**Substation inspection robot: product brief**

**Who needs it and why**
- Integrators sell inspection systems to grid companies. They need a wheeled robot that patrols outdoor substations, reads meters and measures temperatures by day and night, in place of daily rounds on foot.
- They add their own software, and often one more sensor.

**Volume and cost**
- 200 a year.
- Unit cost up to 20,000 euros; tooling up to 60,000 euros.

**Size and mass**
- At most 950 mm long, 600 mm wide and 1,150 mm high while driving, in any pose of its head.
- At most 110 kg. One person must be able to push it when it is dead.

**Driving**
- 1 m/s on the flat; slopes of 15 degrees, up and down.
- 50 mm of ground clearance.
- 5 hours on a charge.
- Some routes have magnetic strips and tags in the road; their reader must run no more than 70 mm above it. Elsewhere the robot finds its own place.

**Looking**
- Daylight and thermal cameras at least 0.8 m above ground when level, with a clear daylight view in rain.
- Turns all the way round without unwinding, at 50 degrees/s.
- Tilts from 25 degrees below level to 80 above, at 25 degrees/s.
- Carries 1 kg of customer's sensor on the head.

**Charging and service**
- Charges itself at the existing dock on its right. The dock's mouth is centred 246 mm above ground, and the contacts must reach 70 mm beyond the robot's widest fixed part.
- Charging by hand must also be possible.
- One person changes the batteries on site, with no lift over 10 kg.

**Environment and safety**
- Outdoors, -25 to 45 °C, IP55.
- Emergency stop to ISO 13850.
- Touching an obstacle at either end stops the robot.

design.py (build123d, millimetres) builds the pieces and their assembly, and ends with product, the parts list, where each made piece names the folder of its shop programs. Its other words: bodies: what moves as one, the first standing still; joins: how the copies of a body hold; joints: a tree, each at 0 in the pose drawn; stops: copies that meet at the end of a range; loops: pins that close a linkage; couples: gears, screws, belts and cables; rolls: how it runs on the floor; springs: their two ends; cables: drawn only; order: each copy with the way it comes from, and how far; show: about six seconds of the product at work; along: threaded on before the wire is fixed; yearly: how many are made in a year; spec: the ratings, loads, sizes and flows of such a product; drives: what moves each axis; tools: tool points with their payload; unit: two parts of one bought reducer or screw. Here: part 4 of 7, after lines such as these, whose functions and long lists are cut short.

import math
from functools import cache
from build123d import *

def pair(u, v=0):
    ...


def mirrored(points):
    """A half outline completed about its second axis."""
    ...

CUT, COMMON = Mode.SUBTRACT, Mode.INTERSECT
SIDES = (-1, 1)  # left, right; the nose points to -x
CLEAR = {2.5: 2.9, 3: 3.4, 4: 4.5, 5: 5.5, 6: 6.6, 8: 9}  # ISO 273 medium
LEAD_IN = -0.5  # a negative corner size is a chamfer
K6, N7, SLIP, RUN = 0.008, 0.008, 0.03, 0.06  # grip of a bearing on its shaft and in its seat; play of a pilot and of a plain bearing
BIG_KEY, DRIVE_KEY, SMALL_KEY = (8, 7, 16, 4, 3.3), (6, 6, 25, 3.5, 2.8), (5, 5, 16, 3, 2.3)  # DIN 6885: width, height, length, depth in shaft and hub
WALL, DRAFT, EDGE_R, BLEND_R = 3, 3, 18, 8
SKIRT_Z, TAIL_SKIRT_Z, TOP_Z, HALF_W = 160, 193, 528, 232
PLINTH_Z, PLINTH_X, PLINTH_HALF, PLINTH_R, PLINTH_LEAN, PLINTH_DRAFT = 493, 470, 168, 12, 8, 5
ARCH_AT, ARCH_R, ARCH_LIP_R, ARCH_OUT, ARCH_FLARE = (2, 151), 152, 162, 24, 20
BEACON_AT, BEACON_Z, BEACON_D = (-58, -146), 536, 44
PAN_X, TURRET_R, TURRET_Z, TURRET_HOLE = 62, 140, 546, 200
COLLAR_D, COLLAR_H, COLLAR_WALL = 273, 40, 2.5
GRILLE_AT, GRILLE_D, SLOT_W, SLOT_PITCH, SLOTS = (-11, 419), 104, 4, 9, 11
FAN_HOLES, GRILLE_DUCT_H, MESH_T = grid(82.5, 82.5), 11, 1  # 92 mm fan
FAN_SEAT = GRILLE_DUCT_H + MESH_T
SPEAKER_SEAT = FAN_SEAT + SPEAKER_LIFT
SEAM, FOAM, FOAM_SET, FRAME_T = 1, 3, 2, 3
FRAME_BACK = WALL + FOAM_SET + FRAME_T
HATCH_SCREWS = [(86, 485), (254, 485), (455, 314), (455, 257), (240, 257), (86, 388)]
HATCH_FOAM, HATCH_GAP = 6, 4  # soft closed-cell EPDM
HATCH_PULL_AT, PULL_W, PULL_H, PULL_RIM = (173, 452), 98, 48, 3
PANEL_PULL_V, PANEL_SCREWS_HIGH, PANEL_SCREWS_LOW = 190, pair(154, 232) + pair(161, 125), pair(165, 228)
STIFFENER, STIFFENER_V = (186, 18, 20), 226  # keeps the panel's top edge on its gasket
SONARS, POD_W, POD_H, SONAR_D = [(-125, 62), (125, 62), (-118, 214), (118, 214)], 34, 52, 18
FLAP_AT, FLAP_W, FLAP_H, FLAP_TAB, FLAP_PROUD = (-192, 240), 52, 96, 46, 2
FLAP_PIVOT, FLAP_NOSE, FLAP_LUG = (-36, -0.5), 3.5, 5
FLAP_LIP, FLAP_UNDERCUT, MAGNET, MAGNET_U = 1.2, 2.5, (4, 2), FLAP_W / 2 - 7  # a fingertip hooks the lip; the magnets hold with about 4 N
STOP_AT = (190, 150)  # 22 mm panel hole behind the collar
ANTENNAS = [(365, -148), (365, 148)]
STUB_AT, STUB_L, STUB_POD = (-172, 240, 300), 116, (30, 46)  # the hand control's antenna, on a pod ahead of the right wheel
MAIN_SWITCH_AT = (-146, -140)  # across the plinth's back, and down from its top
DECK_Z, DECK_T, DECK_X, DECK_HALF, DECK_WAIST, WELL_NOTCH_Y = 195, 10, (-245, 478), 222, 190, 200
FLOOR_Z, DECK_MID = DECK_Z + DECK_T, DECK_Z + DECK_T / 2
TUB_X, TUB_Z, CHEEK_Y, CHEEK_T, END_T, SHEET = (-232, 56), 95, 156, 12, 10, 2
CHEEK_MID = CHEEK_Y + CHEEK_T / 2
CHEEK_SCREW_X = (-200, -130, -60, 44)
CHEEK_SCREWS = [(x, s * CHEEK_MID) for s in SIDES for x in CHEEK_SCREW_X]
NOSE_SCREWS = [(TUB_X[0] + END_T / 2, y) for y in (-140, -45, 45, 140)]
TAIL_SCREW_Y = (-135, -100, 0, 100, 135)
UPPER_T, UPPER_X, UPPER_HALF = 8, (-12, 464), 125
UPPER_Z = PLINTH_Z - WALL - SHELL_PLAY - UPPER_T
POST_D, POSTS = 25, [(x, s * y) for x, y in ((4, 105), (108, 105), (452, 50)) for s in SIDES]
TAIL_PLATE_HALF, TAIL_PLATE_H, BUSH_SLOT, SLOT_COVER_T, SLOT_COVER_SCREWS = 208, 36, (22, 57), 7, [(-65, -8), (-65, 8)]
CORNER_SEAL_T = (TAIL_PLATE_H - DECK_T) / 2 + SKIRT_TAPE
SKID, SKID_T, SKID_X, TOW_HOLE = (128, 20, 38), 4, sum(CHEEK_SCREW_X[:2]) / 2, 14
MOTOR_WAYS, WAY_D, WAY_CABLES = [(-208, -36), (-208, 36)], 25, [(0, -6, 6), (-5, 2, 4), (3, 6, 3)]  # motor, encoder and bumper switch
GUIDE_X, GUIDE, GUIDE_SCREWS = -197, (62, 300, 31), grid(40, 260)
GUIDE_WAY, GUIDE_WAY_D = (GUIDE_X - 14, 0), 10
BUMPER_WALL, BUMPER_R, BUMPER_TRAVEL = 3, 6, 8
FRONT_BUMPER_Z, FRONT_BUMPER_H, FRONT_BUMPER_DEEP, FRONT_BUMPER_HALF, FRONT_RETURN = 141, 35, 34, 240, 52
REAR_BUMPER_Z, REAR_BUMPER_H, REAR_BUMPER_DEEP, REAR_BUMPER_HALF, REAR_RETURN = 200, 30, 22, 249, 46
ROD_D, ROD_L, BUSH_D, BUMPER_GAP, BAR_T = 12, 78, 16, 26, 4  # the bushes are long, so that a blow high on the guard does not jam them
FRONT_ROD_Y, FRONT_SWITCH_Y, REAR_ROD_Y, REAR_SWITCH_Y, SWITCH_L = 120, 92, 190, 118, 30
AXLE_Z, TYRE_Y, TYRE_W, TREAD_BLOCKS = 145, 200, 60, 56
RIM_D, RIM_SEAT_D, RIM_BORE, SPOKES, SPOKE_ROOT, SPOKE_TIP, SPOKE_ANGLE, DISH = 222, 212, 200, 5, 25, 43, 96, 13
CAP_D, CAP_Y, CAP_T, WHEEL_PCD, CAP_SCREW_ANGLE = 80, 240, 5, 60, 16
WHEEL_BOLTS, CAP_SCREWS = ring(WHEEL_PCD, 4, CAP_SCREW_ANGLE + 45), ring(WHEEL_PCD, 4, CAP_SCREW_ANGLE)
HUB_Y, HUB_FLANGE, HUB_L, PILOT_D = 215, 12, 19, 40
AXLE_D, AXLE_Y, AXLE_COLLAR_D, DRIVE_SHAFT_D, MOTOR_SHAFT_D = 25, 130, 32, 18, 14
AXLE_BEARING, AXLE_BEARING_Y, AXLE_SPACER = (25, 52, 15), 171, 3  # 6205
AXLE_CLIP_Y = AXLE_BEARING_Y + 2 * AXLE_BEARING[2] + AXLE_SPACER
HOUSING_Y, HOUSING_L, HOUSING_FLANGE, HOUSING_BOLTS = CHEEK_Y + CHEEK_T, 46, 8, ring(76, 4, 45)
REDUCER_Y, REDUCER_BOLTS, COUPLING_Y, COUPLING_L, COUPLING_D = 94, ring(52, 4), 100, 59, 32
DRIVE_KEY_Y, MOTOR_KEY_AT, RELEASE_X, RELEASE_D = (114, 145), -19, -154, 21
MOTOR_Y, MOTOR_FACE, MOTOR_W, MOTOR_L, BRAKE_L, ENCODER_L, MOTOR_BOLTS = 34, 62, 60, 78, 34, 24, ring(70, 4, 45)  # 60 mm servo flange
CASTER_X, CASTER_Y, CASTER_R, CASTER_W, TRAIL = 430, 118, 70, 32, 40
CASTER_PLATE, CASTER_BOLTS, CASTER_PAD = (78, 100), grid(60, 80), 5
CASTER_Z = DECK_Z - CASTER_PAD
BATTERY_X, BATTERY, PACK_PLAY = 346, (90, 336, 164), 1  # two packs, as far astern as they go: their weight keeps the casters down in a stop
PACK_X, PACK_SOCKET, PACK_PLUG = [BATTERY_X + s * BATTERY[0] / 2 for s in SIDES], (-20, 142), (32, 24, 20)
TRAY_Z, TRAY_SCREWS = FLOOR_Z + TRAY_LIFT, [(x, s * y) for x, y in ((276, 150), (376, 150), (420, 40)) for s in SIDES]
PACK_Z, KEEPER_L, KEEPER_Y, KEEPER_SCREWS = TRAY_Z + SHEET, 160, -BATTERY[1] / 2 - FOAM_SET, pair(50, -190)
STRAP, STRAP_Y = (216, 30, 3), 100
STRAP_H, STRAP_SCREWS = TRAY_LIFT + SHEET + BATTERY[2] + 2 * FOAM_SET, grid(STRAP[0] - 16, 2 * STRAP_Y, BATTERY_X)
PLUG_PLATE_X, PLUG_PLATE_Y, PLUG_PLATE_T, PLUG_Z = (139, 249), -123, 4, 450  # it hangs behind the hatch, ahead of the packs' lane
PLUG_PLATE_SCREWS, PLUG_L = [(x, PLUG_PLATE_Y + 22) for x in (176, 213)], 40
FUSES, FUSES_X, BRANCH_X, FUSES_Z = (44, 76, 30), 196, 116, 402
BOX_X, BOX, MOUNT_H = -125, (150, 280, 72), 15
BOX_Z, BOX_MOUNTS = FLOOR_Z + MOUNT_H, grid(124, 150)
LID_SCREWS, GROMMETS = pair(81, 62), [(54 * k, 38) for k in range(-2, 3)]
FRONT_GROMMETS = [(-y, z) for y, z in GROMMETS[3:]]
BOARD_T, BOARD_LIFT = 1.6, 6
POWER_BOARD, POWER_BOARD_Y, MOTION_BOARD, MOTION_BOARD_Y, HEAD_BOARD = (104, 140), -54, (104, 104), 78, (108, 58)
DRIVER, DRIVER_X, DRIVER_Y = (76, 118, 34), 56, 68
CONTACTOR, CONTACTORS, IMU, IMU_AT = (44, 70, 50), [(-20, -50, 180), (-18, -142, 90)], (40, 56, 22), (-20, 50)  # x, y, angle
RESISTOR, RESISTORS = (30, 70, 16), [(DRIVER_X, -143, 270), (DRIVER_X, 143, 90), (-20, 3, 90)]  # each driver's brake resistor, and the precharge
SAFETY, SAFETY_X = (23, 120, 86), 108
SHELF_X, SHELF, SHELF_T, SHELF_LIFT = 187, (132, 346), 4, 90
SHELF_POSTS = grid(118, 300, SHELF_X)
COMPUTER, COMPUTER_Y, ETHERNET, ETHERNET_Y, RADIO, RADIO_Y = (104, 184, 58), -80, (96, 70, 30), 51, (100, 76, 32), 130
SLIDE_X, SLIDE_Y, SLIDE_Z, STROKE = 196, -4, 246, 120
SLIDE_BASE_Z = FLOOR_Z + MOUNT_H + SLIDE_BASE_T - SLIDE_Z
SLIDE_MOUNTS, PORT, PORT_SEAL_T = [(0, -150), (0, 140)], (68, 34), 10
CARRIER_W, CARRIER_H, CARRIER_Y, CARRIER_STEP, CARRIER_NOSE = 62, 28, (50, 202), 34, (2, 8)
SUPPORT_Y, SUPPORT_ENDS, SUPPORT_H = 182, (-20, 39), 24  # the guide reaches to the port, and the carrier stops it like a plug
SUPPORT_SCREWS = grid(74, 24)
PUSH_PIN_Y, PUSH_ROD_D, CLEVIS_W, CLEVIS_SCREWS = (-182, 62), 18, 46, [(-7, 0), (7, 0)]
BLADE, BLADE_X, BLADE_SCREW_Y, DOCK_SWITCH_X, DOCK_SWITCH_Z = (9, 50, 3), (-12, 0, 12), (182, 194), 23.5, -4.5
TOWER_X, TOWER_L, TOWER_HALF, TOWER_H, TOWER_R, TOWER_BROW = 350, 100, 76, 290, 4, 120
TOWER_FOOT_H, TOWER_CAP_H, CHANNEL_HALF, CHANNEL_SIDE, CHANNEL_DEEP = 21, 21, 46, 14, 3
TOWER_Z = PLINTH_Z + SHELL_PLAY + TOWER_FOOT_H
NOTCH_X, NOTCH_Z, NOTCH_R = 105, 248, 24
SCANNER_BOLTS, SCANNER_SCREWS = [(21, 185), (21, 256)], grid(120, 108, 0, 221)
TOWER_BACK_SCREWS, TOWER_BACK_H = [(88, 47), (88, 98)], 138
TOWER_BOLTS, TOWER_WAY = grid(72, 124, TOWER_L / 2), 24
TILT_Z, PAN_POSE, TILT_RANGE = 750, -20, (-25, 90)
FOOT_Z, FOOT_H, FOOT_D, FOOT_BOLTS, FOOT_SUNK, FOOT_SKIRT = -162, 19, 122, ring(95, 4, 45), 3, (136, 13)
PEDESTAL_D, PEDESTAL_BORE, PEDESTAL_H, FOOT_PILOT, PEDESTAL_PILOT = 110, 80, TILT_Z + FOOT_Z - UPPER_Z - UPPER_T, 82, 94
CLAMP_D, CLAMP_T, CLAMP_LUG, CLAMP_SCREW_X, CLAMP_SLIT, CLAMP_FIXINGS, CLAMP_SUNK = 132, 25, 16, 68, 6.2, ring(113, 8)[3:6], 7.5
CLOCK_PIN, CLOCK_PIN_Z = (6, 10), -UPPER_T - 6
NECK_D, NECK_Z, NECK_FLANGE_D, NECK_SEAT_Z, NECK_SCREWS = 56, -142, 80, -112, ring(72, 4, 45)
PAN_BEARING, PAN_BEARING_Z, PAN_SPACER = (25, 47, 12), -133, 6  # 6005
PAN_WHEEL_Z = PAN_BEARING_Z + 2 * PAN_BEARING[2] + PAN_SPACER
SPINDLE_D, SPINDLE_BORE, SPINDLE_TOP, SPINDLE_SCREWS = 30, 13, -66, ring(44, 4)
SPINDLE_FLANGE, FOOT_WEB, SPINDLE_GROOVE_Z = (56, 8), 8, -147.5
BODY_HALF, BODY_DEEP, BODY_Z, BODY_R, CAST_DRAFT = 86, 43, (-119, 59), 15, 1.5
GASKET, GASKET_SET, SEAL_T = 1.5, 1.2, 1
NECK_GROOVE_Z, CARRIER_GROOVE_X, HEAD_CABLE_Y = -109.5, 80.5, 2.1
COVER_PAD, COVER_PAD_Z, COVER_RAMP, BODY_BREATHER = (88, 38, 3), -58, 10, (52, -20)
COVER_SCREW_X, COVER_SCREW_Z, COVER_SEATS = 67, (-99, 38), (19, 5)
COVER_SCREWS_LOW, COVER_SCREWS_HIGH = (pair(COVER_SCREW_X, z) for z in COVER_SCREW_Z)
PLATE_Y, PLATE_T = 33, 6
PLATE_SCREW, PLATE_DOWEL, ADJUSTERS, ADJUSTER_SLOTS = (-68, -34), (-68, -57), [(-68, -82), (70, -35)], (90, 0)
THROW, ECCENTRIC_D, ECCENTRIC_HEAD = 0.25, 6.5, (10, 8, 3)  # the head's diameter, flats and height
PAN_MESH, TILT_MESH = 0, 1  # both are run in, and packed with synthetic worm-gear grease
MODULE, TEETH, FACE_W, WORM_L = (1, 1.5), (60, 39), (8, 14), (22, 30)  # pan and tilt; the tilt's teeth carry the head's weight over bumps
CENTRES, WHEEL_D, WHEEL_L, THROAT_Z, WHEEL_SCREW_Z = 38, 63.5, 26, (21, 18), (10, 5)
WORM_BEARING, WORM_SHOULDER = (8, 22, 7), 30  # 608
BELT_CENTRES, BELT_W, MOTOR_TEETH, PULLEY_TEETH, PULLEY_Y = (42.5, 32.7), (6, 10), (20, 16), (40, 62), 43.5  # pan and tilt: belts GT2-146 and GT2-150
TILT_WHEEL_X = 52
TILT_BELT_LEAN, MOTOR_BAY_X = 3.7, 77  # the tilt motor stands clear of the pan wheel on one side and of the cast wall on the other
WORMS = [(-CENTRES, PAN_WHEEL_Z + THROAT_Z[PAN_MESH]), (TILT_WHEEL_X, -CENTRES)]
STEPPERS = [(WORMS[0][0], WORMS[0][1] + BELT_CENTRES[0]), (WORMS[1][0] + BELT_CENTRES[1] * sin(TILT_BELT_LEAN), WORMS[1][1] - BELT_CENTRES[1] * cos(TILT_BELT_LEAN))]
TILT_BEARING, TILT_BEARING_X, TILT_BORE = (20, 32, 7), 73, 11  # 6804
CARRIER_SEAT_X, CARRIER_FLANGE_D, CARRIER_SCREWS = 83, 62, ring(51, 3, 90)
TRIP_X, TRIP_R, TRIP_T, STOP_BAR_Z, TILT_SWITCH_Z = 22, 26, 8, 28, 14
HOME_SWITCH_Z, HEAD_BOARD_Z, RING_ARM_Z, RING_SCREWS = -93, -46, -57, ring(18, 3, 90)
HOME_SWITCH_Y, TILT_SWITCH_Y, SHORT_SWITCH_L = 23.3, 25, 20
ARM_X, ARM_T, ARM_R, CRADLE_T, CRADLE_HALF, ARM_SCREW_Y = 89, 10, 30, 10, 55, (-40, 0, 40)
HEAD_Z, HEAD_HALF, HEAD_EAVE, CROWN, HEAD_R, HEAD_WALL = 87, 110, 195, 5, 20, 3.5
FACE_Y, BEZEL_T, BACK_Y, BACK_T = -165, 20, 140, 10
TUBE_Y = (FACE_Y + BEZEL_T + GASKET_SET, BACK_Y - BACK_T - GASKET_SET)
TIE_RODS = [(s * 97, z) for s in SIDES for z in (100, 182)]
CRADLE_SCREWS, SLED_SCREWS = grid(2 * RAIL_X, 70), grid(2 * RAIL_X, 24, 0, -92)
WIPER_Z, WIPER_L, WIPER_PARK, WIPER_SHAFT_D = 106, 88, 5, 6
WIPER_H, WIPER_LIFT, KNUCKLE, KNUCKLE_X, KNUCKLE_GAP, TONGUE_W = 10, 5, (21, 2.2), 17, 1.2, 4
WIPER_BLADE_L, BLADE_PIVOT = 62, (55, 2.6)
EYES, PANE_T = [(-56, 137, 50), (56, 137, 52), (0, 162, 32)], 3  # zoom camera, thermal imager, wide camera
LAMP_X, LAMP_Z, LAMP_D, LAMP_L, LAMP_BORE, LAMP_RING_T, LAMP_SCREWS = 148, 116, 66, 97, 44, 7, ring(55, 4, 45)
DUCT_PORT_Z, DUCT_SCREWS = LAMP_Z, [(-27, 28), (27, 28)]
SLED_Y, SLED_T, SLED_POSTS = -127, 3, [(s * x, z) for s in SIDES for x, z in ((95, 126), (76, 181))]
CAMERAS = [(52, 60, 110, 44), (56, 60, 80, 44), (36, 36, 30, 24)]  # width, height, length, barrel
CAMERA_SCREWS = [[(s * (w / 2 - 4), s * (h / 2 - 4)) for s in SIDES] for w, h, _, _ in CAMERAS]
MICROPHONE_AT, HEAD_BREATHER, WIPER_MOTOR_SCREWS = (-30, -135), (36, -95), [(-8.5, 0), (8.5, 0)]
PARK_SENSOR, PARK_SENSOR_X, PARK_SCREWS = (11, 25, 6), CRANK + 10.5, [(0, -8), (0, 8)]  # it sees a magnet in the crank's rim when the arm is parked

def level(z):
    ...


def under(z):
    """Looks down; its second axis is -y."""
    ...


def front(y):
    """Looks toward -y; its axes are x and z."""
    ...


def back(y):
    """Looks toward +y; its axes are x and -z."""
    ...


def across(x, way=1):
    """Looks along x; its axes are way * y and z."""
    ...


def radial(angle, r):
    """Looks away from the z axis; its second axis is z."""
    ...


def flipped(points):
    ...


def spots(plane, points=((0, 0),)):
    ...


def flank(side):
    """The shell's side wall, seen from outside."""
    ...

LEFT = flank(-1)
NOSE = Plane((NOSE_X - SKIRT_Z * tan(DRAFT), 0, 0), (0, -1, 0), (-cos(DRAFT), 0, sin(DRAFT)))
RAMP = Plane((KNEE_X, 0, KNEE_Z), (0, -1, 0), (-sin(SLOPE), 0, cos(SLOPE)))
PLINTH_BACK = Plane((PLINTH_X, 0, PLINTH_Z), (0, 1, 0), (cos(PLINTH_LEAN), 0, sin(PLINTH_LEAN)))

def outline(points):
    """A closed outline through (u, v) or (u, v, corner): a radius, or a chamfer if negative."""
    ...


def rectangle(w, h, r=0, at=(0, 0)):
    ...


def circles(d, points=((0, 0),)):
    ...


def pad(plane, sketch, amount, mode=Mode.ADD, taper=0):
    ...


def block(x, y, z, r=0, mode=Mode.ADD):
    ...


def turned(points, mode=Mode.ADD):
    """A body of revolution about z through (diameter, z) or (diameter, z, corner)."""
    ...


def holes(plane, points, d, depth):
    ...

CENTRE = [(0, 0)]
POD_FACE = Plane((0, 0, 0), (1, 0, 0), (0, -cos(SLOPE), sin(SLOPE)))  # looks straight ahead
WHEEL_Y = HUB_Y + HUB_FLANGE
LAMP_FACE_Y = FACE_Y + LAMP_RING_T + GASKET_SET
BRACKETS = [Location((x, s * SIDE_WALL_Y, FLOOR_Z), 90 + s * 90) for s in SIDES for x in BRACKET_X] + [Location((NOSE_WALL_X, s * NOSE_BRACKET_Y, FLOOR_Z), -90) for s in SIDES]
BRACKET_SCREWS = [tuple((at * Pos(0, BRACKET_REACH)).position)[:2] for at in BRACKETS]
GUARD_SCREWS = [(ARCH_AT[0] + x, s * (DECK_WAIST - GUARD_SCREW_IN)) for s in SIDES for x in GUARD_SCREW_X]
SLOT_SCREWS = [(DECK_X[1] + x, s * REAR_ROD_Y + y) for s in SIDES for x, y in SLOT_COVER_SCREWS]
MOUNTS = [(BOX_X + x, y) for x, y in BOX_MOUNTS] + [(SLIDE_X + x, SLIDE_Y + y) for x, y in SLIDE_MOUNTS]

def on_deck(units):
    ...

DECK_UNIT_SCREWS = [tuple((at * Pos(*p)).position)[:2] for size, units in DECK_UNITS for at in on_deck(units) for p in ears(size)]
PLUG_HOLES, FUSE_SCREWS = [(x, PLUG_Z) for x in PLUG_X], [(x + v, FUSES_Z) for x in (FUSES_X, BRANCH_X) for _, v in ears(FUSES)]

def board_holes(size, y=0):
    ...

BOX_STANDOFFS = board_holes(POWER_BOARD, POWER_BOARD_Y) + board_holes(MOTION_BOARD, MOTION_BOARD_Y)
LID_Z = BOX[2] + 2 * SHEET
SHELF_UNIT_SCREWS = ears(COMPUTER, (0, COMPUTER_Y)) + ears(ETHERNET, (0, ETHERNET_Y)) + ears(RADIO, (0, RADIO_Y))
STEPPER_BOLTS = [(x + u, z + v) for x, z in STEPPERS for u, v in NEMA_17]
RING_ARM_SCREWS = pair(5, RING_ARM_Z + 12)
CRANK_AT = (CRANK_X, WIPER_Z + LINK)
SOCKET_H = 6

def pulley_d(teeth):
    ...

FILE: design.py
def belt(k):  # without its teeth
    centres = BELT_CENTRES[k]
    with BuildPart() as part:
        for more, mode in ((0.8, Mode.ADD), (0, CUT)):
            small, large = (pulley_d(n) / 2 + more for n in (MOTOR_TEETH[k], PULLEY_TEETH[k]))
            rise = (large - small) / centres
            run = math.sqrt(1 - rise**2)
            with BuildSketch():
                with BuildLine():
                    low = ThreePointArc((-large * run, large * rise), (0, -large), (large * run, large * rise))
                    high = ThreePointArc((small * run, centres + small * rise), (0, centres + small), (-small * run, centres + small * rise))
                    Line(low @ 1, high @ 0)
                    Line(high @ 1, low @ 0)
                make_face()
            extrude(amount=BELT_W[k], mode=mode)
    return part.part


def make_slip_ring():
    with BuildPart() as part:
        turned([(0, -26), (SPINDLE_BORE - 0.1, -26), (SPINDLE_BORE - 0.1, 0), (23, 0), (23, 2.5), (8.1, 2.5), (8.1, -20), (0, -20)])
        holes(level(2.5), RING_SCREWS, CLEAR[2.5], 2.5)
    return part.part


def camera(k):
    w, h, length, barrel = CAMERAS[k]
    reach = SLED_Y - FACE_Y - PANE_T - 3
    with BuildPart() as part:
        pad(Plane.XY, rectangle(w, h, 2), -length)
        turned([(0, 0), (barrel, 0), (barrel, reach, -1), (barrel - 6, reach), (barrel - 12, reach - 4), (0, reach - 2)])
        holes(Plane.XY, CAMERA_SCREWS[k], 3, 6)
    return part.part


def make_wiper_motor():
    with BuildPart() as part:
        turned([(0, -62), (24, -62, 1), (24, -22), (25, -22), (25, 0), (7, 0), (7, 2.5), (4.05, 2.5), (4.05, -15), (0, -15)])
        holes(Plane.XY, WIPER_MOTOR_SCREWS, 3, 6)
    return part.part


def make_wiper_motor_shaft():
    with BuildPart() as part:
        pad(level(-14.9), circles(4 - SLIP), 25.9)
        block((-3, -1.5), (-2, 2), (3, 11), mode=CUT)
    return part.part


def make_park_sensor():
    with BuildPart() as part:
        pad(Plane.XY, rectangle(*PARK_SENSOR[:2], 2), PARK_SENSOR[2])
        holes(level(PARK_SENSOR[2]), PARK_SCREWS, CLEAR[3], PARK_SENSOR[2])
    return part.part


def make_wiper_blade():
    section = mirrored([(0.3, -WIPER_LIFT - 0.2), (0.6, -3.4), (1.6, -3.1), (1.6, -2.6), (0.6, -2.6), (0.6, -2.1), (1.4, -2.1), (1.4, -1.5)])
    with BuildPart() as part:
        pad(across(BLADE_PIVOT[0] - WIPER_BLADE_L / 2), outline(section), WIPER_BLADE_L)
    return part.part


def make_blade_holder():
    """It rocks on a screw through the arm, and comes off with its rubber."""
    x, z = BLADE_PIVOT
    with BuildPart() as part:
        pad(level(-2.6), rectangle(WIPER_BLADE_L, TONGUE_W, 0, (x, 0)), 1.6)
        pad(front(TONGUE_W / 2), outline([(x - 2.4, -1), (x + 2.4, -1), (x + 2.4, z + 2.4, 2.4), (x - 2.4, z + 2.4, 2.4)]), TONGUE_W)
        add(make_wiper_blade(), mode=CUT)
        holes(front(-5), [BLADE_PIVOT], 3.1, 10)
    return part.part


def make_lamp_module():
    with BuildPart() as part:
        turned([(0, -26), (LAMP_BORE - 0.2, -26), (LAMP_BORE - 0.2, 0), (37, 0), (14, -14), (8, -14), (8, -9, 3.9), (0, -9)])
    return part.part


SCANNER_Z, SCANNER_NOSE = TOWER_BACK_H + 3, (90, 70)


def make_scanner():
    half, (x, r), low, high = TOWER_HALF - SHEET, SCANNER_NOSE, NOTCH_Z - NOTCH_R - 1, NOTCH_Z + NOTCH_R + 1
    with BuildPart() as nose:
        turned([(0, SCANNER_Z), (2 * r, SCANNER_Z, 14), *[p for z in (low - 36, low - 18) for p in ((2 * r, z - 2), (2 * r - 5, z), (2 * r, z + 2))], (2 * r, low, 5), (0, low)])
    with BuildPart() as part:
        block((SHEET, TOWER_BROW - 3), (-half, half), (SCANNER_Z, TOWER_H - 2), 5)
        block((0, SHEET + CHANNEL_DEEP + 1), (-CHANNEL_HALF - 3, CHANNEL_HALF + 3), (0, TOWER_H), mode=CUT)
        block((x, 200), (-half, half), (0, high), mode=CUT)
        block((45, 200), (-half, half), (low, high), mode=CUT)
        add(Pos(x, 0) * nose.part)
        holes(front(-half), SCANNER_BOLTS, 6, 10)
        holes(back(half), flipped(SCANNER_BOLTS), 6, 10)
        holes(across(SHEET, -1), SCANNER_SCREWS, 4, 9)
    return part.part


def make_scanner_optic():
    with BuildPart() as part:
        turned([(0, -NOTCH_R - 1), (86, -NOTCH_R - 1), (70, NOTCH_R + 1), (0, NOTCH_R + 1)])
    return part.part


def fitting(d, length, head):
    """A unit on a threaded stem that goes through a panel."""
    with BuildPart() as part:
        turned([(0, -length), (d, -length), (d, 0), *head])
    return part.part


def make_antenna():
    coils = [p for z in (105, 178) for p in ((2.4, z), (4.5, z + 2), (4.5, z + 16), (2.4, z + 18))]
    return fitting(12, 14, [(17, 0), (17, 20, -1), (14, 20), (14, 40, 2), (9, 42), (6, 66), (2.4, 68), *coils, (2.4, 232), (4, 233), (4, 243, 1), (0, 243)])


def make_stub_antenna():
    return fitting(12, 14, [(15, 0), (15, 4, -1), (10, 4), (10, 30), (6, 60), (5, STUB_L, 2), (0, STUB_L)])


def make_beacon():
    return fitting(22, 22, [(31, 0), (31, 0.5), (BEACON_D, 0.5), (BEACON_D, 3), (0, 3)])


def make_beacon_dome():
    with BuildPart() as part:
        turned([(0, 3), (BEACON_D, 3), (BEACON_D, 27, 21), (0, 27)])
    return part.part


def make_stop_button():
    return fitting(22, 40, [(30, 0), (30, 10, -1), (20, 10), (20, 16), (40, 18, 1), (40, 28, 7), (0, 28)])


def make_main_switch():
    return fitting(19, 26, [(25, 0), (25, 8, -1), (22, 8), (22, 27, 8), (0, 27)])


def make_charge_socket():
    return fitting(20, 16, [(26, 0), (26, 3), (20, 3), (20, 12), (16, 12), (16, 3), (0, 3)])


def make_socket_cap():
    with BuildPart() as part:
        turned([(19.6, 4, LEAD_IN), (24, 4), (24, 14, 1), (0, 14), (0, 12), (19.6, 12)])
    return part.part


def harness_socket(d):
    with BuildPart() as part:
        add(fitting(d, 14, [(d + 5, 0), (d + 5, 2), (d, 2), (d, 10, LEAD_IN), (d - 4, 10, LEAD_IN), (d - 4, 2), (0, 2)]))
        block((-1, 1), (d / 2 - 3.5, d / 2 - 1.5), (2, 9))
    return part.part


def harness_plug(d):
    with BuildPart() as part:
        turned([(0, 3), (d - 4.2, 3, LEAD_IN), (d - 4.2, 10), (d, 10), (d, 3), (d + 4, 3, LEAD_IN), (d + 4, 14, LEAD_IN), (d + 1, 14), (d + 1, PLUG_L - 8), (d - 5, PLUG_L), (0, PLUG_L)])
        block((-1.1, 1.1), (d / 2 - 3.6, d / 2 - 1.5), (3, 10), mode=CUT)
    return part.part


def make_sonar():
    with BuildPart() as part:
        turned([(0, -40), (SONAR_D, -40), (SONAR_D, 2.5, LEAD_IN), (SONAR_D - 4, 2.5), (SONAR_D - 5, 1.5), (0, 1.5)])
    return part.part


# Where things stand

AXLES = [Plane((0, 0, AXLE_Z), (1, 0, 0), (0, s, 0)).location for s in SIDES]
WHEELS = [at * Rot(0, 0, -s * SPOKE_ANGLE) for at, s in zip(AXLES, SIDES)]
MOTORS = [Plane((-MOTOR_FACE, s * MOTOR_Y, AXLE_Z), (0, 1, 0), (-1, 0, 0)).location for s in SIDES]
CASTERS = [Pos(CASTER_X, s * CASTER_Y, CASTER_Z) for s in SIDES]
CASTER_AXLES = [Location((CASTER_X + TRAIL, s * CASTER_Y, CASTER_R), (90, 0, 0)) for s in SIDES]
FRONT_BUMPER = Pos(TUB_X[0] - BUMPER_GAP - BAR_T, 0, FRONT_BUMPER_Z)
REAR_BUMPER = Location((DECK_X[1] + END_T + BUMPER_GAP + BAR_T, 0, REAR_BUMPER_Z), 180)
RODS = [at * p for at, y in ((FRONT_BUMPER, FRONT_ROD_Y), (REAR_BUMPER, REAR_ROD_Y)) for p in spots(across(BAR_T), pair(y))]
BUMPER_SWITCHES = [at * p for at, y in ((FRONT_BUMPER, FRONT_SWITCH_Y), (REAR_BUMPER, REAR_SWITCH_Y)) for p in spots(across(BAR_T + BUMPER_TRAVEL + 1), pair(y))]
FLANKS = [Rot(180, 0, 0), Location()]  # turned over, a flat piece of the right side serves the left
FLAP = LEFT.location * Pos(*FLAP_AT)
GRILLES = [flank(s).location * Pos(-s * GRILLE_AT[0], GRILLE_AT[1]) * under(-WALL).location for s in SIDES]
ARCHES = [flank(s).location * Pos(-s * ARCH_AT[0], ARCH_AT[1]) for s in SIDES]
PODS = spots(RAMP, SONARS)
E_BOX, SLIDE, TOWER = Pos(BOX_X, 0, BOX_Z), Pos(SLIDE_X, SLIDE_Y, SLIDE_Z), Pos(TOWER_X, 0, TOWER_Z)
TRAY = Pos(BATTERY_X, 0, TRAY_Z)
PACK_PLUGS = spots(front(-BATTERY[1] / 2 - SOCKET_H), [(x + PACK_SOCKET[0], PACK_Z + PACK_SOCKET[1]) for x in PACK_X])
SHELF_TOP = Pos(SHELF_X, 0, FLOOR_Z + SHELF_LIFT + SHELF_T)
CONNECTORS = spots(front(PLUG_PLATE_Y), PLUG_HOLES) + [E_BOX * Pos(0, 0, LID_Z)]
MAST, CLAMP = Pos(PAN_X, 0, TILT_Z), Pos(PAN_X, 0) * under(UPPER_Z).location
AIM = MAST * Rot(0, 0, PAN_POSE)
TILT = AIM * across(0).location
COVERS = [AIM * Rot(0, 0, a) * front(-BODY_DEEP - GASKET_SET).location for a in (0, 180)]
CARRIERS = [AIM * across(0, s).location for s in SIDES]

WORM_WHEELS = [MAST * Pos(0, 0, PAN_WHEEL_Z), TILT * Pos(0, 0, TILT_WHEEL_X - THROAT_Z[TILT_MESH])]
WORM_AXES = [AIM * at * Rot(0, 0, turn) for at, turn in zip(spots(front(0), WORMS), (PAN_POSE * TEETH[PAN_MESH], 90))]  # turned into mesh
STEPPER_AXES = [AIM * at for at in spots(front(0), STEPPERS)]
PLATE_SEATS = [AIM * at for at in spots(front(-PLATE_Y - PLATE_T), [PLATE_SCREW]) + spots(back(PLATE_Y + PLATE_T), flipped([PLATE_SCREW]))]
ADJUSTER_SEATS = [AIM * at * Rot(0, 0, turn) for at, turn in zip(spots(front(-PLATE_Y - PLATE_T), ADJUSTERS) + spots(back(PLATE_Y + PLATE_T), flipped(ADJUSTERS)), 2 * ADJUSTER_SLOTS)]
SWITCH_AXES = [AIM * at for at in spots(front(0), [(TRIP_X, TILT_SWITCH_Z)]) + spots(back(0), [(TRIP_X, -TILT_SWITCH_Z), (0, -HOME_SWITCH_Z)])]
LAMPS = [AIM * front(LAMP_FACE_Y).location * Location((s * LAMP_X, LAMP_Z), 90 + s * 90) for s in SIDES]
LAMP_SEATS = [AIM * Plane((s * HEAD_HALF, 0, LAMP_Z), (0, 1, 0), (s, 0, 0)).location for s in SIDES]
WIPER = AIM * front(0).location * Location((0, WIPER_Z), 180 + WIPER_PARK)
WIPER_ARM = WIPER * Pos(0, 0, WIPER_LIFT - FACE_Y)
CRANK_AXIS = AIM * front(0).location * Pos(*CRANK_AT)
LENSES = [AIM * front(0).location * Pos(x, z) for x, z, _ in EYES]


def on(frames, plane=Plane.XY, points=CENTRE):
    """The places of points of a plane, in one frame or in each of several."""
    return [frame * at for frame in (frames if isinstance(frames, list) else [frames]) for at in spots(plane, points)]


PLACES = {
    "Deck": spots(level(DECK_Z)),
    "Cheek": on(AXLES, level(CHEEK_Y)),
    "Nose plate": on(FRONT_BUMPER, across(BAR_T + BUMPER_GAP)),
    "Tail plate": on(REAR_BUMPER, across(BAR_T + BUMPER_GAP)),
    "Frame screw": spots(level(FLOOR_Z), CHEEK_SCREWS + NOSE_SCREWS),
    "Tail screw": spots(across(DECK_X[1] + END_T), [(y, REAR_BUMPER_Z) for y in TAIL_SCREW_Y]),
    "Belly pan": spots(level(TUB_Z)),
    "Belly nut": on(Pos(GUIDE_X, 0), level(TUB_Z), GUIDE_SCREWS),
    "Skid": [Location((SKID_X, s * CHEEK_MID, TUB_Z - SHEET), 90 + s * 90) for s in SIDES],
    "Belly screw": [Pos(0, 0, -SKID_T * (x in CHEEK_SCREW_X[:2])) * at for (x, _), at in zip(CHEEK_SCREWS, spots(under(TUB_Z - SHEET), CHEEK_SCREWS))],
    "Deck bush": [Pos(*at, DECK_MID) * side for at, side in zip(MOTOR_WAYS, FLANKS)],
    "Release seal": spots(level(TUB_Z - SHEET), [(RELEASE_X, s * MOTOR_Y) for s in SIDES]),
    "Guide cable seal": spots(level(DECK_Z), [GUIDE_WAY]),
    "Splash guard": [Location((ARCH_AT[0], s * DECK_WAIST, FLOOR_Z), 90 + s * 90) for s in SIDES],
    "Arch liner": ARCHES,
    "Arch seal": ARCHES,
    "Guard screw": spots(level(FLOOR_Z + SHEET), GUARD_SCREWS),
    "Side seal": [Pos(0, 0, DECK_MID) * side for side in FLANKS],
    "Nose seal": spots(level(DECK_MID)),
    "Tail seal": [Location((DECK_X[1] + 12, 0, REAR_BUMPER_Z + TAIL_PLATE_H / 2), 90)],
    "Corner seal": [Pos(0, 0, FLOOR_Z + CORNER_SEAL_T / 2) * side for side in FLANKS],
    "Slot cover": [Pos(DECK_X[1], s * REAR_ROD_Y, DECK_Z) for s in SIDES],
    "Slot cover screw": spots(under(DECK_Z - SLOT_COVER_T), SLOT_SCREWS),
    "Post": spots(level(FLOOR_Z), POSTS),
    "Post screw": spots(under(DECK_Z), POSTS),
    "Upper deck": spots(level(UPPER_Z)),
    "Upper screw": spots(level(UPPER_Z + UPPER_T), POSTS),
    "Pedestal": [Pos(PAN_X, 0, UPPER_Z + UPPER_T)],
    "Pedestal pin": on(Pos(PAN_X, 0, UPPER_Z + UPPER_T), across((PEDESTAL_PILOT - CLOCK_PIN[1]) / 2), [(0, CLOCK_PIN_Z)]),
    "Pedestal clamp": [CLAMP],
    "Ring screw": on(CLAMP, level(CLAMP_T - CLAMP_SUNK), CLAMP_FIXINGS),
    "Pedestal screw": on(CLAMP, back(CLAMP_LUG), [(CLAMP_SCREW_X, -CLAMP_T / 2)]),
    "Axle housing": AXLES,
    "Housing screw": on(AXLES, level(HOUSING_Y + HOUSING_FLANGE), HOUSING_BOLTS),
    "Axle": WHEELS,
    "Axle bearing inner": [at * Pos(0, 0, y) for at in AXLES for y in (AXLE_BEARING_Y, AXLE_CLIP_Y - AXLE_BEARING[2])],
    "Axle bearing outer": [at * Pos(0, 0, y) for at in AXLES for y in (AXLE_BEARING_Y, AXLE_CLIP_Y - AXLE_BEARING[2])],
    "Axle inner spacer": on(AXLES, level(AXLE_BEARING_Y + AXLE_BEARING[2])),
    "Axle outer spacer": on(AXLES, level(AXLE_BEARING_Y + AXLE_BEARING[2])),
    "Axle circlip": on(AXLES, level(AXLE_CLIP_Y)),
    "Axle seal": on(AXLES, level(AXLE_CLIP_Y + 2.5)),
    "Axle nut washer": on(WHEELS, under(AXLE_BEARING_Y)),
    "Axle nut": on(WHEELS, under(AXLE_BEARING_Y - AXLE_SPACER)),
    "Drive key": on(WHEELS, across(DRIVE_SHAFT_D / 2 - DRIVE_KEY[3]), [(0, y) for y in DRIVE_KEY_Y]),
    "Coupling": on(WHEELS, level(COUPLING_Y)),
    "Coupling screw": on(WHEELS, radial(135, DRIVE_SHAFT_D / 2 + 6), [(0, y) for y in DRIVE_KEY_Y]),
    "Bell": AXLES,
    "Reducer": AXLES,
    "Reducer output": WHEELS,
    "Reducer input": MOTORS,
    "Reducer screw": on(AXLES, level(HOUSING_Y - 5.5), REDUCER_BOLTS),
    "Drive motor": MOTORS,
    "Drive rotor": MOTORS,
    "Drive brake": MOTORS,
    "Brake release": spots(under(AXLE_Z - MOTOR_W / 2), [(RELEASE_X, -s * MOTOR_Y) for s in SIDES]),
    "Drive encoder": MOTORS,
    "Motor key": on(MOTORS, across(MOTOR_SHAFT_D / 2 - SMALL_KEY[3]), [(0, MOTOR_KEY_AT)]),
    "Motor screw": on(MOTORS, level(7), MOTOR_BOLTS),
    "Hub key": on(WHEELS, across(AXLE_D / 2 - BIG_KEY[3]), [(0, HUB_Y + HUB_L / 2)]),
    "Hub": on(WHEELS, level(HUB_Y)),
    "Axle washer": on(WHEELS, level(HUB_Y + HUB_L)),
    "Axle screw": on(WHEELS, level(HUB_Y + HUB_L + 5.5)),
    "Wheel": on(WHEELS, level(WHEEL_Y)),
    "Tyre": on(WHEELS, level(WHEEL_Y)),
    "Wheel screw": on(WHEELS, level(CAP_Y - 8.5), WHEEL_BOLTS),
    "Wheel cap": on(WHEELS, level(CAP_Y)),
    "Cap screw": on(WHEELS, level(CAP_Y + CAP_T - 2.5), CAP_SCREWS),
    "Caster pad": CASTERS,
    "Caster plate": CASTERS,
    "Caster fork": CASTERS,
    "Caster wheel": CASTER_AXLES,
    "Caster tyre": CASTER_AXLES,
    "Caster screw": on(CASTERS, under(-5), CASTER_BOLTS),
    "Bumper bush": RODS,
    "Bumper rod": RODS,
    "Bumper spring": RODS,
    "Bumper switch": BUMPER_SWITCHES,
    "Bumper switch nut": on(BUMPER_SWITCHES, under(BUMPER_GAP - BUMPER_TRAVEL - 1)),
    "Front bar": on(FRONT_BUMPER, across(0)),
    "Rear bar": on(REAR_BUMPER, across(0)),
    "Front bumper": [FRONT_BUMPER],
    "Rear bumper": [REAR_BUMPER],
    "Bumper washer": on(RODS, under(-BAR_T - BUMPER_WALL)),
    "Bumper screw": on(RODS, under(-BAR_T - BUMPER_WALL - 1.2)),
    "Guide sensor": [Pos(GUIDE_X, 0, TUB_Z - SHEET)],
    "Guide screw": on(Pos(GUIDE_X, 0), under(TUB_Z - SHEET - 8), GUIDE_SCREWS),
    "Battery tray": [TRAY],
    "Tray stud": spots(under(PACK_Z), TRAY_SCREWS),
    "Tray spacer": spots(level(FLOOR_Z), TRAY_SCREWS),
    "Tray screw": spots(under(DECK_Z), TRAY_SCREWS),
    "Battery": [Pos(x, 0, PACK_Z) for x in PACK_X],
    "Pack plug": PACK_PLUGS,
    "Pack keeper": on(TRAY, level(SHEET)),
    "Keeper foam": on(TRAY, back(KEEPER_Y), [(0, -21)]),
    "Keeper nut": on(TRAY, under(0), flipped(KEEPER_SCREWS)),
    "Keeper screw": on(TRAY, level(2 * SHEET), KEEPER_SCREWS),
    "Strap spacer": spots(level(FLOOR_Z), STRAP_SCREWS),
    "Battery strap": [Pos(BATTERY_X, s * STRAP_Y, FLOOR_Z + STRAP_H) for s in SIDES],
    "Strap foam": [Pos(BATTERY_X, s * STRAP_Y, FLOOR_Z + STRAP_H) for s in SIDES],
    "Strap screw": spots(level(FLOOR_Z + STRAP_H + STRAP[2]), STRAP_SCREWS),
    "Plug plate": [Location()],
    "Plug plate screw": spots(under(UPPER_Z - PLUG_PLATE_T), flipped(PLUG_PLATE_SCREWS)),
    "Fuse block": [front(PLUG_PLATE_Y).location * Location((FUSES_X, FUSES_Z), 90)],
    "Branch fuse block": [front(PLUG_PLATE_Y).location * Location((BRANCH_X, FUSES_Z), 90)],
    "Fuse screw": spots(front(PLUG_PLATE_Y - 3), FUSE_SCREWS),
    "Harness socket": CONNECTORS[1::2],
    "Harness nut": on(CONNECTORS[1], under(-PLUG_PLATE_T)) + on(CONNECTORS[3], under(-SHEET)),
    "Harness plug": CONNECTORS[1::2],
    "Head socket": [CONNECTORS[0]],
    "Head socket nut": on(CONNECTORS[0], under(-PLUG_PLATE_T)),
    "Head plug": [CONNECTORS[0]],
    "Power socket": [CONNECTORS[2]],
    "Power socket nut": on(CONNECTORS[2], under(-PLUG_PLATE_T)),
    "Power plug": [CONNECTORS[2]],
    "Damper": spots(level(FLOOR_Z), MOUNTS),
    "Damper screw": on(E_BOX, level(SHEET), BOX_MOUNTS) + on(SLIDE, level(SLIDE_BASE_Z), SLIDE_MOUNTS),
    "Electronics box": [E_BOX],
    "Board standoff": on(E_BOX, Plane.XY, BOX_STANDOFFS),
    "Power board": on(E_BOX, level(SHEET + BOARD_LIFT), [(0, POWER_BOARD_Y)]),
    "Motion board": on(E_BOX, level(SHEET + BOARD_LIFT), [(0, MOTION_BOARD_Y)]),
    "Board screw": on(E_BOX, level(SHEET + BOARD_LIFT + BOARD_T), BOX_STANDOFFS),
    "Grommet": on(E_BOX, across(-BOX[0] / 2, -1), FRONT_GROMMETS) + on(E_BOX, across(BOX[0] / 2), GROMMETS),
    "Box lid": [E_BOX],
    "Box nut": [at for s in SIDES for at in on(E_BOX, across(s * (BOX[0] / 2 - SHEET), -s), LID_SCREWS)],
    "Lid screw": [at for s in SIDES for at in on(E_BOX, across(s * (BOX[0] / 2 + 0.1 + SHEET), s), LID_SCREWS)],
    "Servo driver": spots(level(FLOOR_Z), [(DRIVER_X, s * DRIVER_Y) for s in SIDES]),
    "Contactor": on_deck(CONTACTORS),
    "Safety relay": [Pos(SAFETY_X, 0, FLOOR_Z)],
    "Power resistor": on_deck(RESISTORS),
    "Inertial unit": spots(level(FLOOR_Z), [IMU_AT]),
    "Shelf spacer": spots(level(FLOOR_Z), SHELF_POSTS),
    "Shelf": on(SHELF_TOP, level(-SHELF_T)),
    "Shelf screw": spots(level(FLOOR_Z + SHELF_LIFT + SHELF_T), SHELF_POSTS),
    "Computer": on(SHELF_TOP, Plane.XY, [(0, COMPUTER_Y)]),
    "Network hub": on(SHELF_TOP, Plane.XY, [(0, ETHERNET_Y)]),
    "Radio": on(SHELF_TOP, Plane.XY, [(0, RADIO_Y)]),
    "Unit screw": on(SHELF_TOP, level(3), SHELF_UNIT_SCREWS) + spots(level(FLOOR_Z + 3), DECK_UNIT_SCREWS),
    "Slide base": on(SLIDE, level(SLIDE_BASE_Z)),
    "Clevis": [SLIDE * Pos(0, PUSH_PIN_Y[0])],
    "Clevis screw": on(SLIDE * Pos(0, PUSH_PIN_Y[0]), level(SLIDE_BASE_Z + 3), CLEVIS_SCREWS),
    "Clevis bolt": on(SLIDE, across(CLEVIS_W / 2), [(PUSH_PIN_Y[0], 0)]),
    "Clevis nut": on(SLIDE, across(-CLEVIS_W / 2, -1), [(-PUSH_PIN_Y[0], 0)]),
    "Push rod": [SLIDE],
    "Push ram": [SLIDE],
    "Lower support": [SLIDE * Pos(0, SUPPORT_Y)],
    "Upper support": on(SLIDE * Pos(0, SUPPORT_Y), under(0)),
    "Support screw": on(SLIDE * Pos(0, SUPPORT_Y), level(SUPPORT_H), SUPPORT_SCREWS),
    "Slide key": [SLIDE * Pos(0, SUPPORT_Y, -CARRIER_H / 2 - SMALL_KEY[3])],
    "Contact carrier": [SLIDE],
    "Ram pin": [SLIDE * Pos(0, PUSH_PIN_Y[1], -11)],
    "Target pin": [SLIDE * Pos(DOCK_SWITCH_X, SUPPORT_Y, CARRIER_H / 2 - 8)],
    "Blade": [SLIDE * Pos(x, 0) for x in BLADE_X],
    "Blade screw": on(SLIDE, level(BLADE[2]), [(x, y) for x in BLADE_X for y in BLADE_SCREW_Y]),
    "Dock switch": on(SLIDE, front(CARRIER_Y[1]), pair(DOCK_SWITCH_X, DOCK_SWITCH_Z)),
    "Retract switch": [SLIDE * Pos(DOCK_SWITCH_X, SUPPORT_Y, CARRIER_H / 2 + 0.6)],
    "Shell": [Location()],
    "Shell bracket": BRACKETS,
    "Bracket nut": spots(level(FLOOR_Z + FRAME_T), BRACKET_SCREWS),
    "Shell screw": spots(under(DECK_Z), BRACKET_SCREWS),
    "Port seal": spots(flank(1).offset(-WALL), [(-SLIDE_X, SLIDE_Z + 1)]),
    "Hatch gasket": spots(LEFT.offset(HATCH_FOAM - HATCH_GAP - WALL)),
    "Hatch shim": spots(LEFT.offset(-WALL)),
    "Hatch frame": spots(LEFT.offset(-HATCH_GAP - WALL)),
    "Hatch nut": on(spots(LEFT, HATCH_SCREWS), under(-FRAME_T - HATCH_GAP - WALL)),
    "Hatch": spots(LEFT),
    "Hatch stiffener": spots(LEFT.offset(-WALL)),
    "Hatch screw": spots(LEFT, HATCH_SCREWS),
    "Panel gasket": [Location()],
    "Panel shim": [Location()],
    "Panel frame": [Location()],
    "Panel nut": on(spots(RAMP, PANEL_SCREWS_HIGH) + spots(NOSE, PANEL_SCREWS_LOW), under(-FRAME_BACK)),
    "Front panel": [Location()],
    "Panel stiffener": [RAMP.location * Location((0, STIFFENER_V, -WALL), (0, 180, 0))],
    "Panel screw": spots(RAMP, PANEL_SCREWS_HIGH) + spots(NOSE, PANEL_SCREWS_LOW),
    "Pull": spots(LEFT, [HATCH_PULL_AT]) + spots(RAMP, [(0, PANEL_PULL_V)]),
    "Sonar pod": PODS,
    "Sonar": on(PODS, POD_FACE),
    "Socket well": [FLAP],
    "Flap": [FLAP],
    "Flap pin": on(FLAP, front(22.5), [FLAP_PIVOT]),
    "Flap magnet": [FLAP * Pos(MAGNET_U, 0, z) for z in (-WALL - MAGNET[1], -WALL)],
    "Charge socket": [FLAP * Pos(-4, 0, -WALL - 19)],
    "Socket nut": on(FLAP, under(-WALL - 22), [(-4, 0)]),
    "Socket cap": [FLAP * Pos(-4, 0, -WALL - 19)],
    "Grille duct": GRILLES,
    "Grille mesh": on(GRILLES, level(GRILLE_DUCT_H)),
    "Speaker spacer": on(GRILLES[0], level(FAN_SEAT), FAN_HOLES),
    "Speaker": on(GRILLES[0], level(SPEAKER_SEAT)),
    "Speaker screw": on(GRILLES[0], level(SPEAKER_SEAT + 3), FAN_HOLES),
    "Fan": on(GRILLES[1], level(FAN_SEAT)),
    "Grille screw": on(GRILLES[1], level(FAN_SEAT + 3), FAN_HOLES),
    "Collar": [Pos(PAN_X, 0, TURRET_Z)],
    "Collar seal": spots(under(TURRET_Z + COLLAR_H - COLLAR_WALL), [(PAN_X, 0)]),
    "Beacon": spots(level(BEACON_Z), [BEACON_AT]),
    "Beacon dome": spots(level(BEACON_Z), [BEACON_AT]),
    "Stop button": spots(level(TOP_Z), [STOP_AT]),
    "Deck nut": spots(under(BEACON_Z - WALL), flipped([BEACON_AT])) + spots(under(TOP_Z - WALL), flipped([STOP_AT])),
    "Antenna": spots(level(PLINTH_Z), ANTENNAS),
    "Antenna nut": spots(under(PLINTH_Z - WALL), ANTENNAS) + on(Pos(STUB_AT), under(-WALL)),
    "Antenna pod": [Pos(STUB_AT)],
    "Stub antenna": [Pos(STUB_AT)],
    "Main switch": spots(PLINTH_BACK, [MAIN_SWITCH_AT]),
    "Switch nut": on(spots(PLINTH_BACK, [MAIN_SWITCH_AT]), under(-WALL)),
    "Tower cable seal": [Pos(TOWER_X + TOWER_L / 2, 0, UPPER_Z)],
    "Tower sleeve": on(Pos(TOWER_X, 0), level(UPPER_Z + UPPER_T), TOWER_BOLTS),
    "Tower seal": on(Pos(TOWER_X, 0), level(PLINTH_Z), TOWER_BOLTS),
    "Tower foot": [TOWER],
    "Tower": [TOWER],
    "Tower screw": on(TOWER, Plane.XY, TOWER_BOLTS),
    "Tower back": [TOWER],
    "Tower nut": on(TOWER, front(TOWER_HALF - 2 * SHEET), TOWER_BACK_SCREWS) + on(TOWER, back(2 * SHEET - TOWER_HALF), flipped(TOWER_BACK_SCREWS)),
    "Tower back screw": on(TOWER, front(-TOWER_HALF), TOWER_BACK_SCREWS) + on(TOWER, back(TOWER_HALF), flipped(TOWER_BACK_SCREWS)),
    "Scanner": [TOWER],
    "Scanner optic": [TOWER * Pos(SCANNER_NOSE[0], 0, NOTCH_Z)],
    "Scanner bolt": on(TOWER, front(-TOWER_HALF), SCANNER_BOLTS) + on(TOWER, back(TOWER_HALF), flipped(SCANNER_BOLTS)),
    "Scanner screw": on(TOWER, across(0, -1), SCANNER_SCREWS),
    "Tower cap": on(TOWER, level(TOWER_H)),
    "Head foot": on(MAST, level(FOOT_Z)),
    "Foot screw": on(MAST, level(FOOT_Z + FOOT_H - FOOT_SUNK), FOOT_BOLTS),
    "Spindle": [MAST],
    "Spindle O-ring": on(MAST, level(SPINDLE_GROOVE_Z)),
    "Spindle screw": on(MAST, under(FOOT_Z + FOOT_H - SPINDLE_FLANGE[1] - FOOT_WEB), SPINDLE_SCREWS),
    "Neck": [AIM],
    "Neck O-ring": on(AIM, level(NECK_GROOVE_Z)),
    "Neck screw": on(AIM, under(NECK_SEAT_Z - 6), NECK_SCREWS),
    "Pan bearing inner": [MAST * Pos(0, 0, z) for z in (PAN_BEARING_Z, PAN_WHEEL_Z - PAN_BEARING[2])],
    "Pan bearing outer": [MAST * Pos(0, 0, z) for z in (PAN_BEARING_Z, PAN_WHEEL_Z - PAN_BEARING[2])],
    "Pan inner spacer": on(MAST, level(PAN_BEARING_Z + PAN_BEARING[2])),
    "Pan outer spacer": on(MAST, level(PAN_BEARING_Z + PAN_BEARING[2])),
    "Pan circlip": on(AIM, under(PAN_BEARING_Z)),
    "Pan seal": on(AIM, under(NECK_Z + 6.5)),
    "Wheel key": on(WORM_WHEELS, across(AXLE_D / 2 - BIG_KEY[3]), [(0, WHEEL_L / 2)]),
    "Worm wheel": [WORM_WHEELS[PAN_MESH]],
    "Tilt worm wheel": [WORM_WHEELS[TILT_MESH]],

    "Home screw": on(WORM_WHEELS[0], across(-AXLE_D / 2 - 10, -1), [(0, WHEEL_SCREW_Z[PAN_MESH])]),
    "Worm wheel screw": on(WORM_WHEELS[1], across(-AXLE_D / 2 - 8, -1), [(0, WHEEL_SCREW_Z[TILT_MESH])]),
    "Spindle nut": on(WORM_WHEELS[0], level(WHEEL_L)),
    "Slip ring": on(MAST, level(SPINDLE_TOP)),
    "Slip ring rotor": on(MAST, level(SPINDLE_TOP - 19.9)),
    "Slip ring screw": on(MAST, level(SPINDLE_TOP + 2.5), RING_SCREWS),
    "Slip ring arm": [AIM],
    "Ring arm nut": on(AIM, front(PLATE_Y - SHEET), RING_ARM_SCREWS),
    "Ring arm screw": on(AIM, back(PLATE_Y + PLATE_T), flipped(RING_ARM_SCREWS)),
    "Pan housing": [AIM],
    "Breather": on(AIM, under(BODY_Z[0] + 0.4), flipped([BODY_BREATHER])) + on(AIM, under(HEAD_Z), flipped([HEAD_BREATHER])),
    "Tilt shaft": [TILT],
    "Trip key": on(TILT, across(AXLE_D / 2 - BIG_KEY[3]), [(0, TRIP_X)]),
    "Trip ring": on(TILT, level(TRIP_X - TRIP_T / 2)),
    "Trip screw": on(TILT, across(-AXLE_D / 2 - 6, -1), [(0, TRIP_X)]),
    "Tilt carrier": CARRIERS,
    "Tilt bearing inner": on(CARRIERS, level(TILT_BEARING_X)),
    "Tilt bearing outer": on(CARRIERS, level(TILT_BEARING_X)),
    "Tilt shim": on(CARRIERS, level(TILT_BEARING_X + TILT_BEARING[2])),
    "Tilt seal": on(CARRIERS, level(ARM_X - 6.7)),
    "Carrier O-ring": on(CARRIERS, level(CARRIER_GROOVE_X)),
    "Carrier screw": on(CARRIERS, level(ARM_X - 1), CARRIER_SCREWS),
    "Motor plate": on(AIM, front(-PLATE_Y)),
    "Board plate": on(AIM, front(PLATE_Y + PLATE_T)),
    "Plate dowel": on(AIM, front(7 - PLATE_Y), [PLATE_DOWEL]) + on(AIM, back(PLATE_Y - 7), flipped([PLATE_DOWEL])),
    "Plate screw": on(PLATE_SEATS, level(0.8)),
    "Plate washer": PLATE_SEATS,
    "Eccentric": on(ADJUSTER_SEATS, Plane.XY, [(-THROW, 0)]),
    "Eccentric screw": on(ADJUSTER_SEATS, level(ECCENTRIC_HEAD[2])),
    "Stop bar": on(AIM, front(40), [(TRIP_X, STOP_BAR_Z)]),
    "Tilt switch": on(SWITCH_AXES[:2], level(TILT_SWITCH_Y)),
    "Home switch": on(SWITCH_AXES[2], level(HOME_SWITCH_Y)),
    "Head switch nut": on(SWITCH_AXES, level(PLATE_Y + PLATE_T)),
    "Worm": [WORM_AXES[PAN_MESH]],
    "Tilt worm": [WORM_AXES[TILT_MESH]],
    "Worm bearing inner": [at * Pos(0, 0, z) for at in WORM_AXES for z in (WORM_SHOULDER, -WORM_SHOULDER - WORM_BEARING[2])],
    "Worm bearing outer": [at * Pos(0, 0, z) for at in WORM_AXES for z in (WORM_SHOULDER, -WORM_SHOULDER - WORM_BEARING[2])],
    "Worm shim": on(WORM_AXES, under(-WORM_SHOULDER - WORM_BEARING[2])),
    "Stepper": on(STEPPER_AXES, level(PLATE_Y)),
    "Stepper rotor": on(STEPPER_AXES, level(PLATE_Y)),
    "Stepper encoder": on(STEPPER_AXES, level(PLATE_Y)),
    "Stepper screw": on(AIM, front(-PLATE_Y - PLATE_T), STEPPER_BOLTS),
    "Motor pulley": on(STEPPER_AXES[PAN_MESH], level(PULLEY_Y)),
    "Tilt motor pulley": on(STEPPER_AXES[TILT_MESH], level(PULLEY_Y)),
    "Worm pulley": on(WORM_AXES[0], level(PULLEY_Y)),
    "Tilt pulley": on(WORM_AXES[1], level(PULLEY_Y)),
    "Motor pulley screw": on(STEPPER_AXES, across(7), [(0, PULLEY_Y + 2.5)]),
    "Worm pulley screw": on(WORM_AXES, across(8.5), [(0, PULLEY_Y + 2.5)]),
    "Belt": on(AIM, front(-PULLEY_Y - 6.5), WORMS[:1]),
    "Tilt belt": [AIM * front(-PULLEY_Y - 6.5).location * Location(WORMS[1], 180 + TILT_BELT_LEAN)],
    "Board spacer": on(AIM, back(PLATE_Y + PLATE_T), board_holes(HEAD_BOARD, -HEAD_BOARD_Z)),
    "Head board": on(AIM, back(PLATE_Y + PLATE_T + BOARD_LIFT), [(0, -HEAD_BOARD_Z)]),
    "Head board screw": on(AIM, back(PLATE_Y + PLATE_T + BOARD_LIFT + BOARD_T), board_holes(HEAD_BOARD, -HEAD_BOARD_Z)),
    "Cover gasket": on(COVERS, level(-(GASKET + GASKET_SET) / 2)),
    "Pan cover": COVERS,
    "Cover washer": [at for cover in COVERS for seat, points in zip(COVER_SEATS, (COVER_SCREWS_LOW, COVER_SCREWS_HIGH)) for at in on(cover, level(seat), points)],
    "Low cover screw": on(COVERS, level(COVER_SEATS[0] + SEAL_T), COVER_SCREWS_LOW),
    "High cover screw": on(COVERS, level(COVER_SEATS[1] + SEAL_T), COVER_SCREWS_HIGH),
    "Tilt arm": [TILT * Pos(0, 0, x) for x in (-ARM_X - ARM_T, ARM_X)],
    "Clamp screw": on(TILT, across(ARM_R - 8), [(-17, s * (ARM_X + ARM_T / 2)) for s in SIDES]),
    "Arm set screw": on(TILT, across(TILT_BEARING[0] / 2 - 0.8 + 12), [(0, s * (ARM_X + ARM_T / 2)) for s in SIDES]),
    "Cradle": on(AIM, under(HEAD_Z)),
    "Arm screw": on(CARRIERS, level(ARM_X + ARM_T), [(y, HEAD_Z - CRADLE_T / 2) for y in ARM_SCREW_Y]),
    "Cradle screw": on(AIM, under(HEAD_Z - CRADLE_T), CRADLE_SCREWS),
    "Head cable seal": [AIM * Location(p, (0, 90, 0)) for p in ((-ARM_X - 4, 0, 0), (-HEAD_HALF, 0, DUCT_PORT_Z))],
    "Cable duct": [AIM],
    "Duct screw": on(CARRIERS[0], level(ARM_X + ARM_T + 3), DUCT_SCREWS),
    "Shaft plug": on(CARRIERS[1], level(ARM_X + ARM_T)),
    "Camera tube": [AIM],
    "Bezel": on(AIM, front(FACE_Y + BEZEL_T)),
    "Head back": [AIM * Rot(0, 0, 180) * front(BACK_T - BACK_Y).location],
    "Head gasket": [AIM * front(y + (GASKET - GASKET_SET) / 2).location for y in (TUBE_Y[0], BACK_Y - BACK_T)],
    "Tie rod": on(AIM, back(BACK_Y + 6), flipped(TIE_RODS)),
    "Dome washer": on(AIM, back(BACK_Y), flipped(TIE_RODS)),
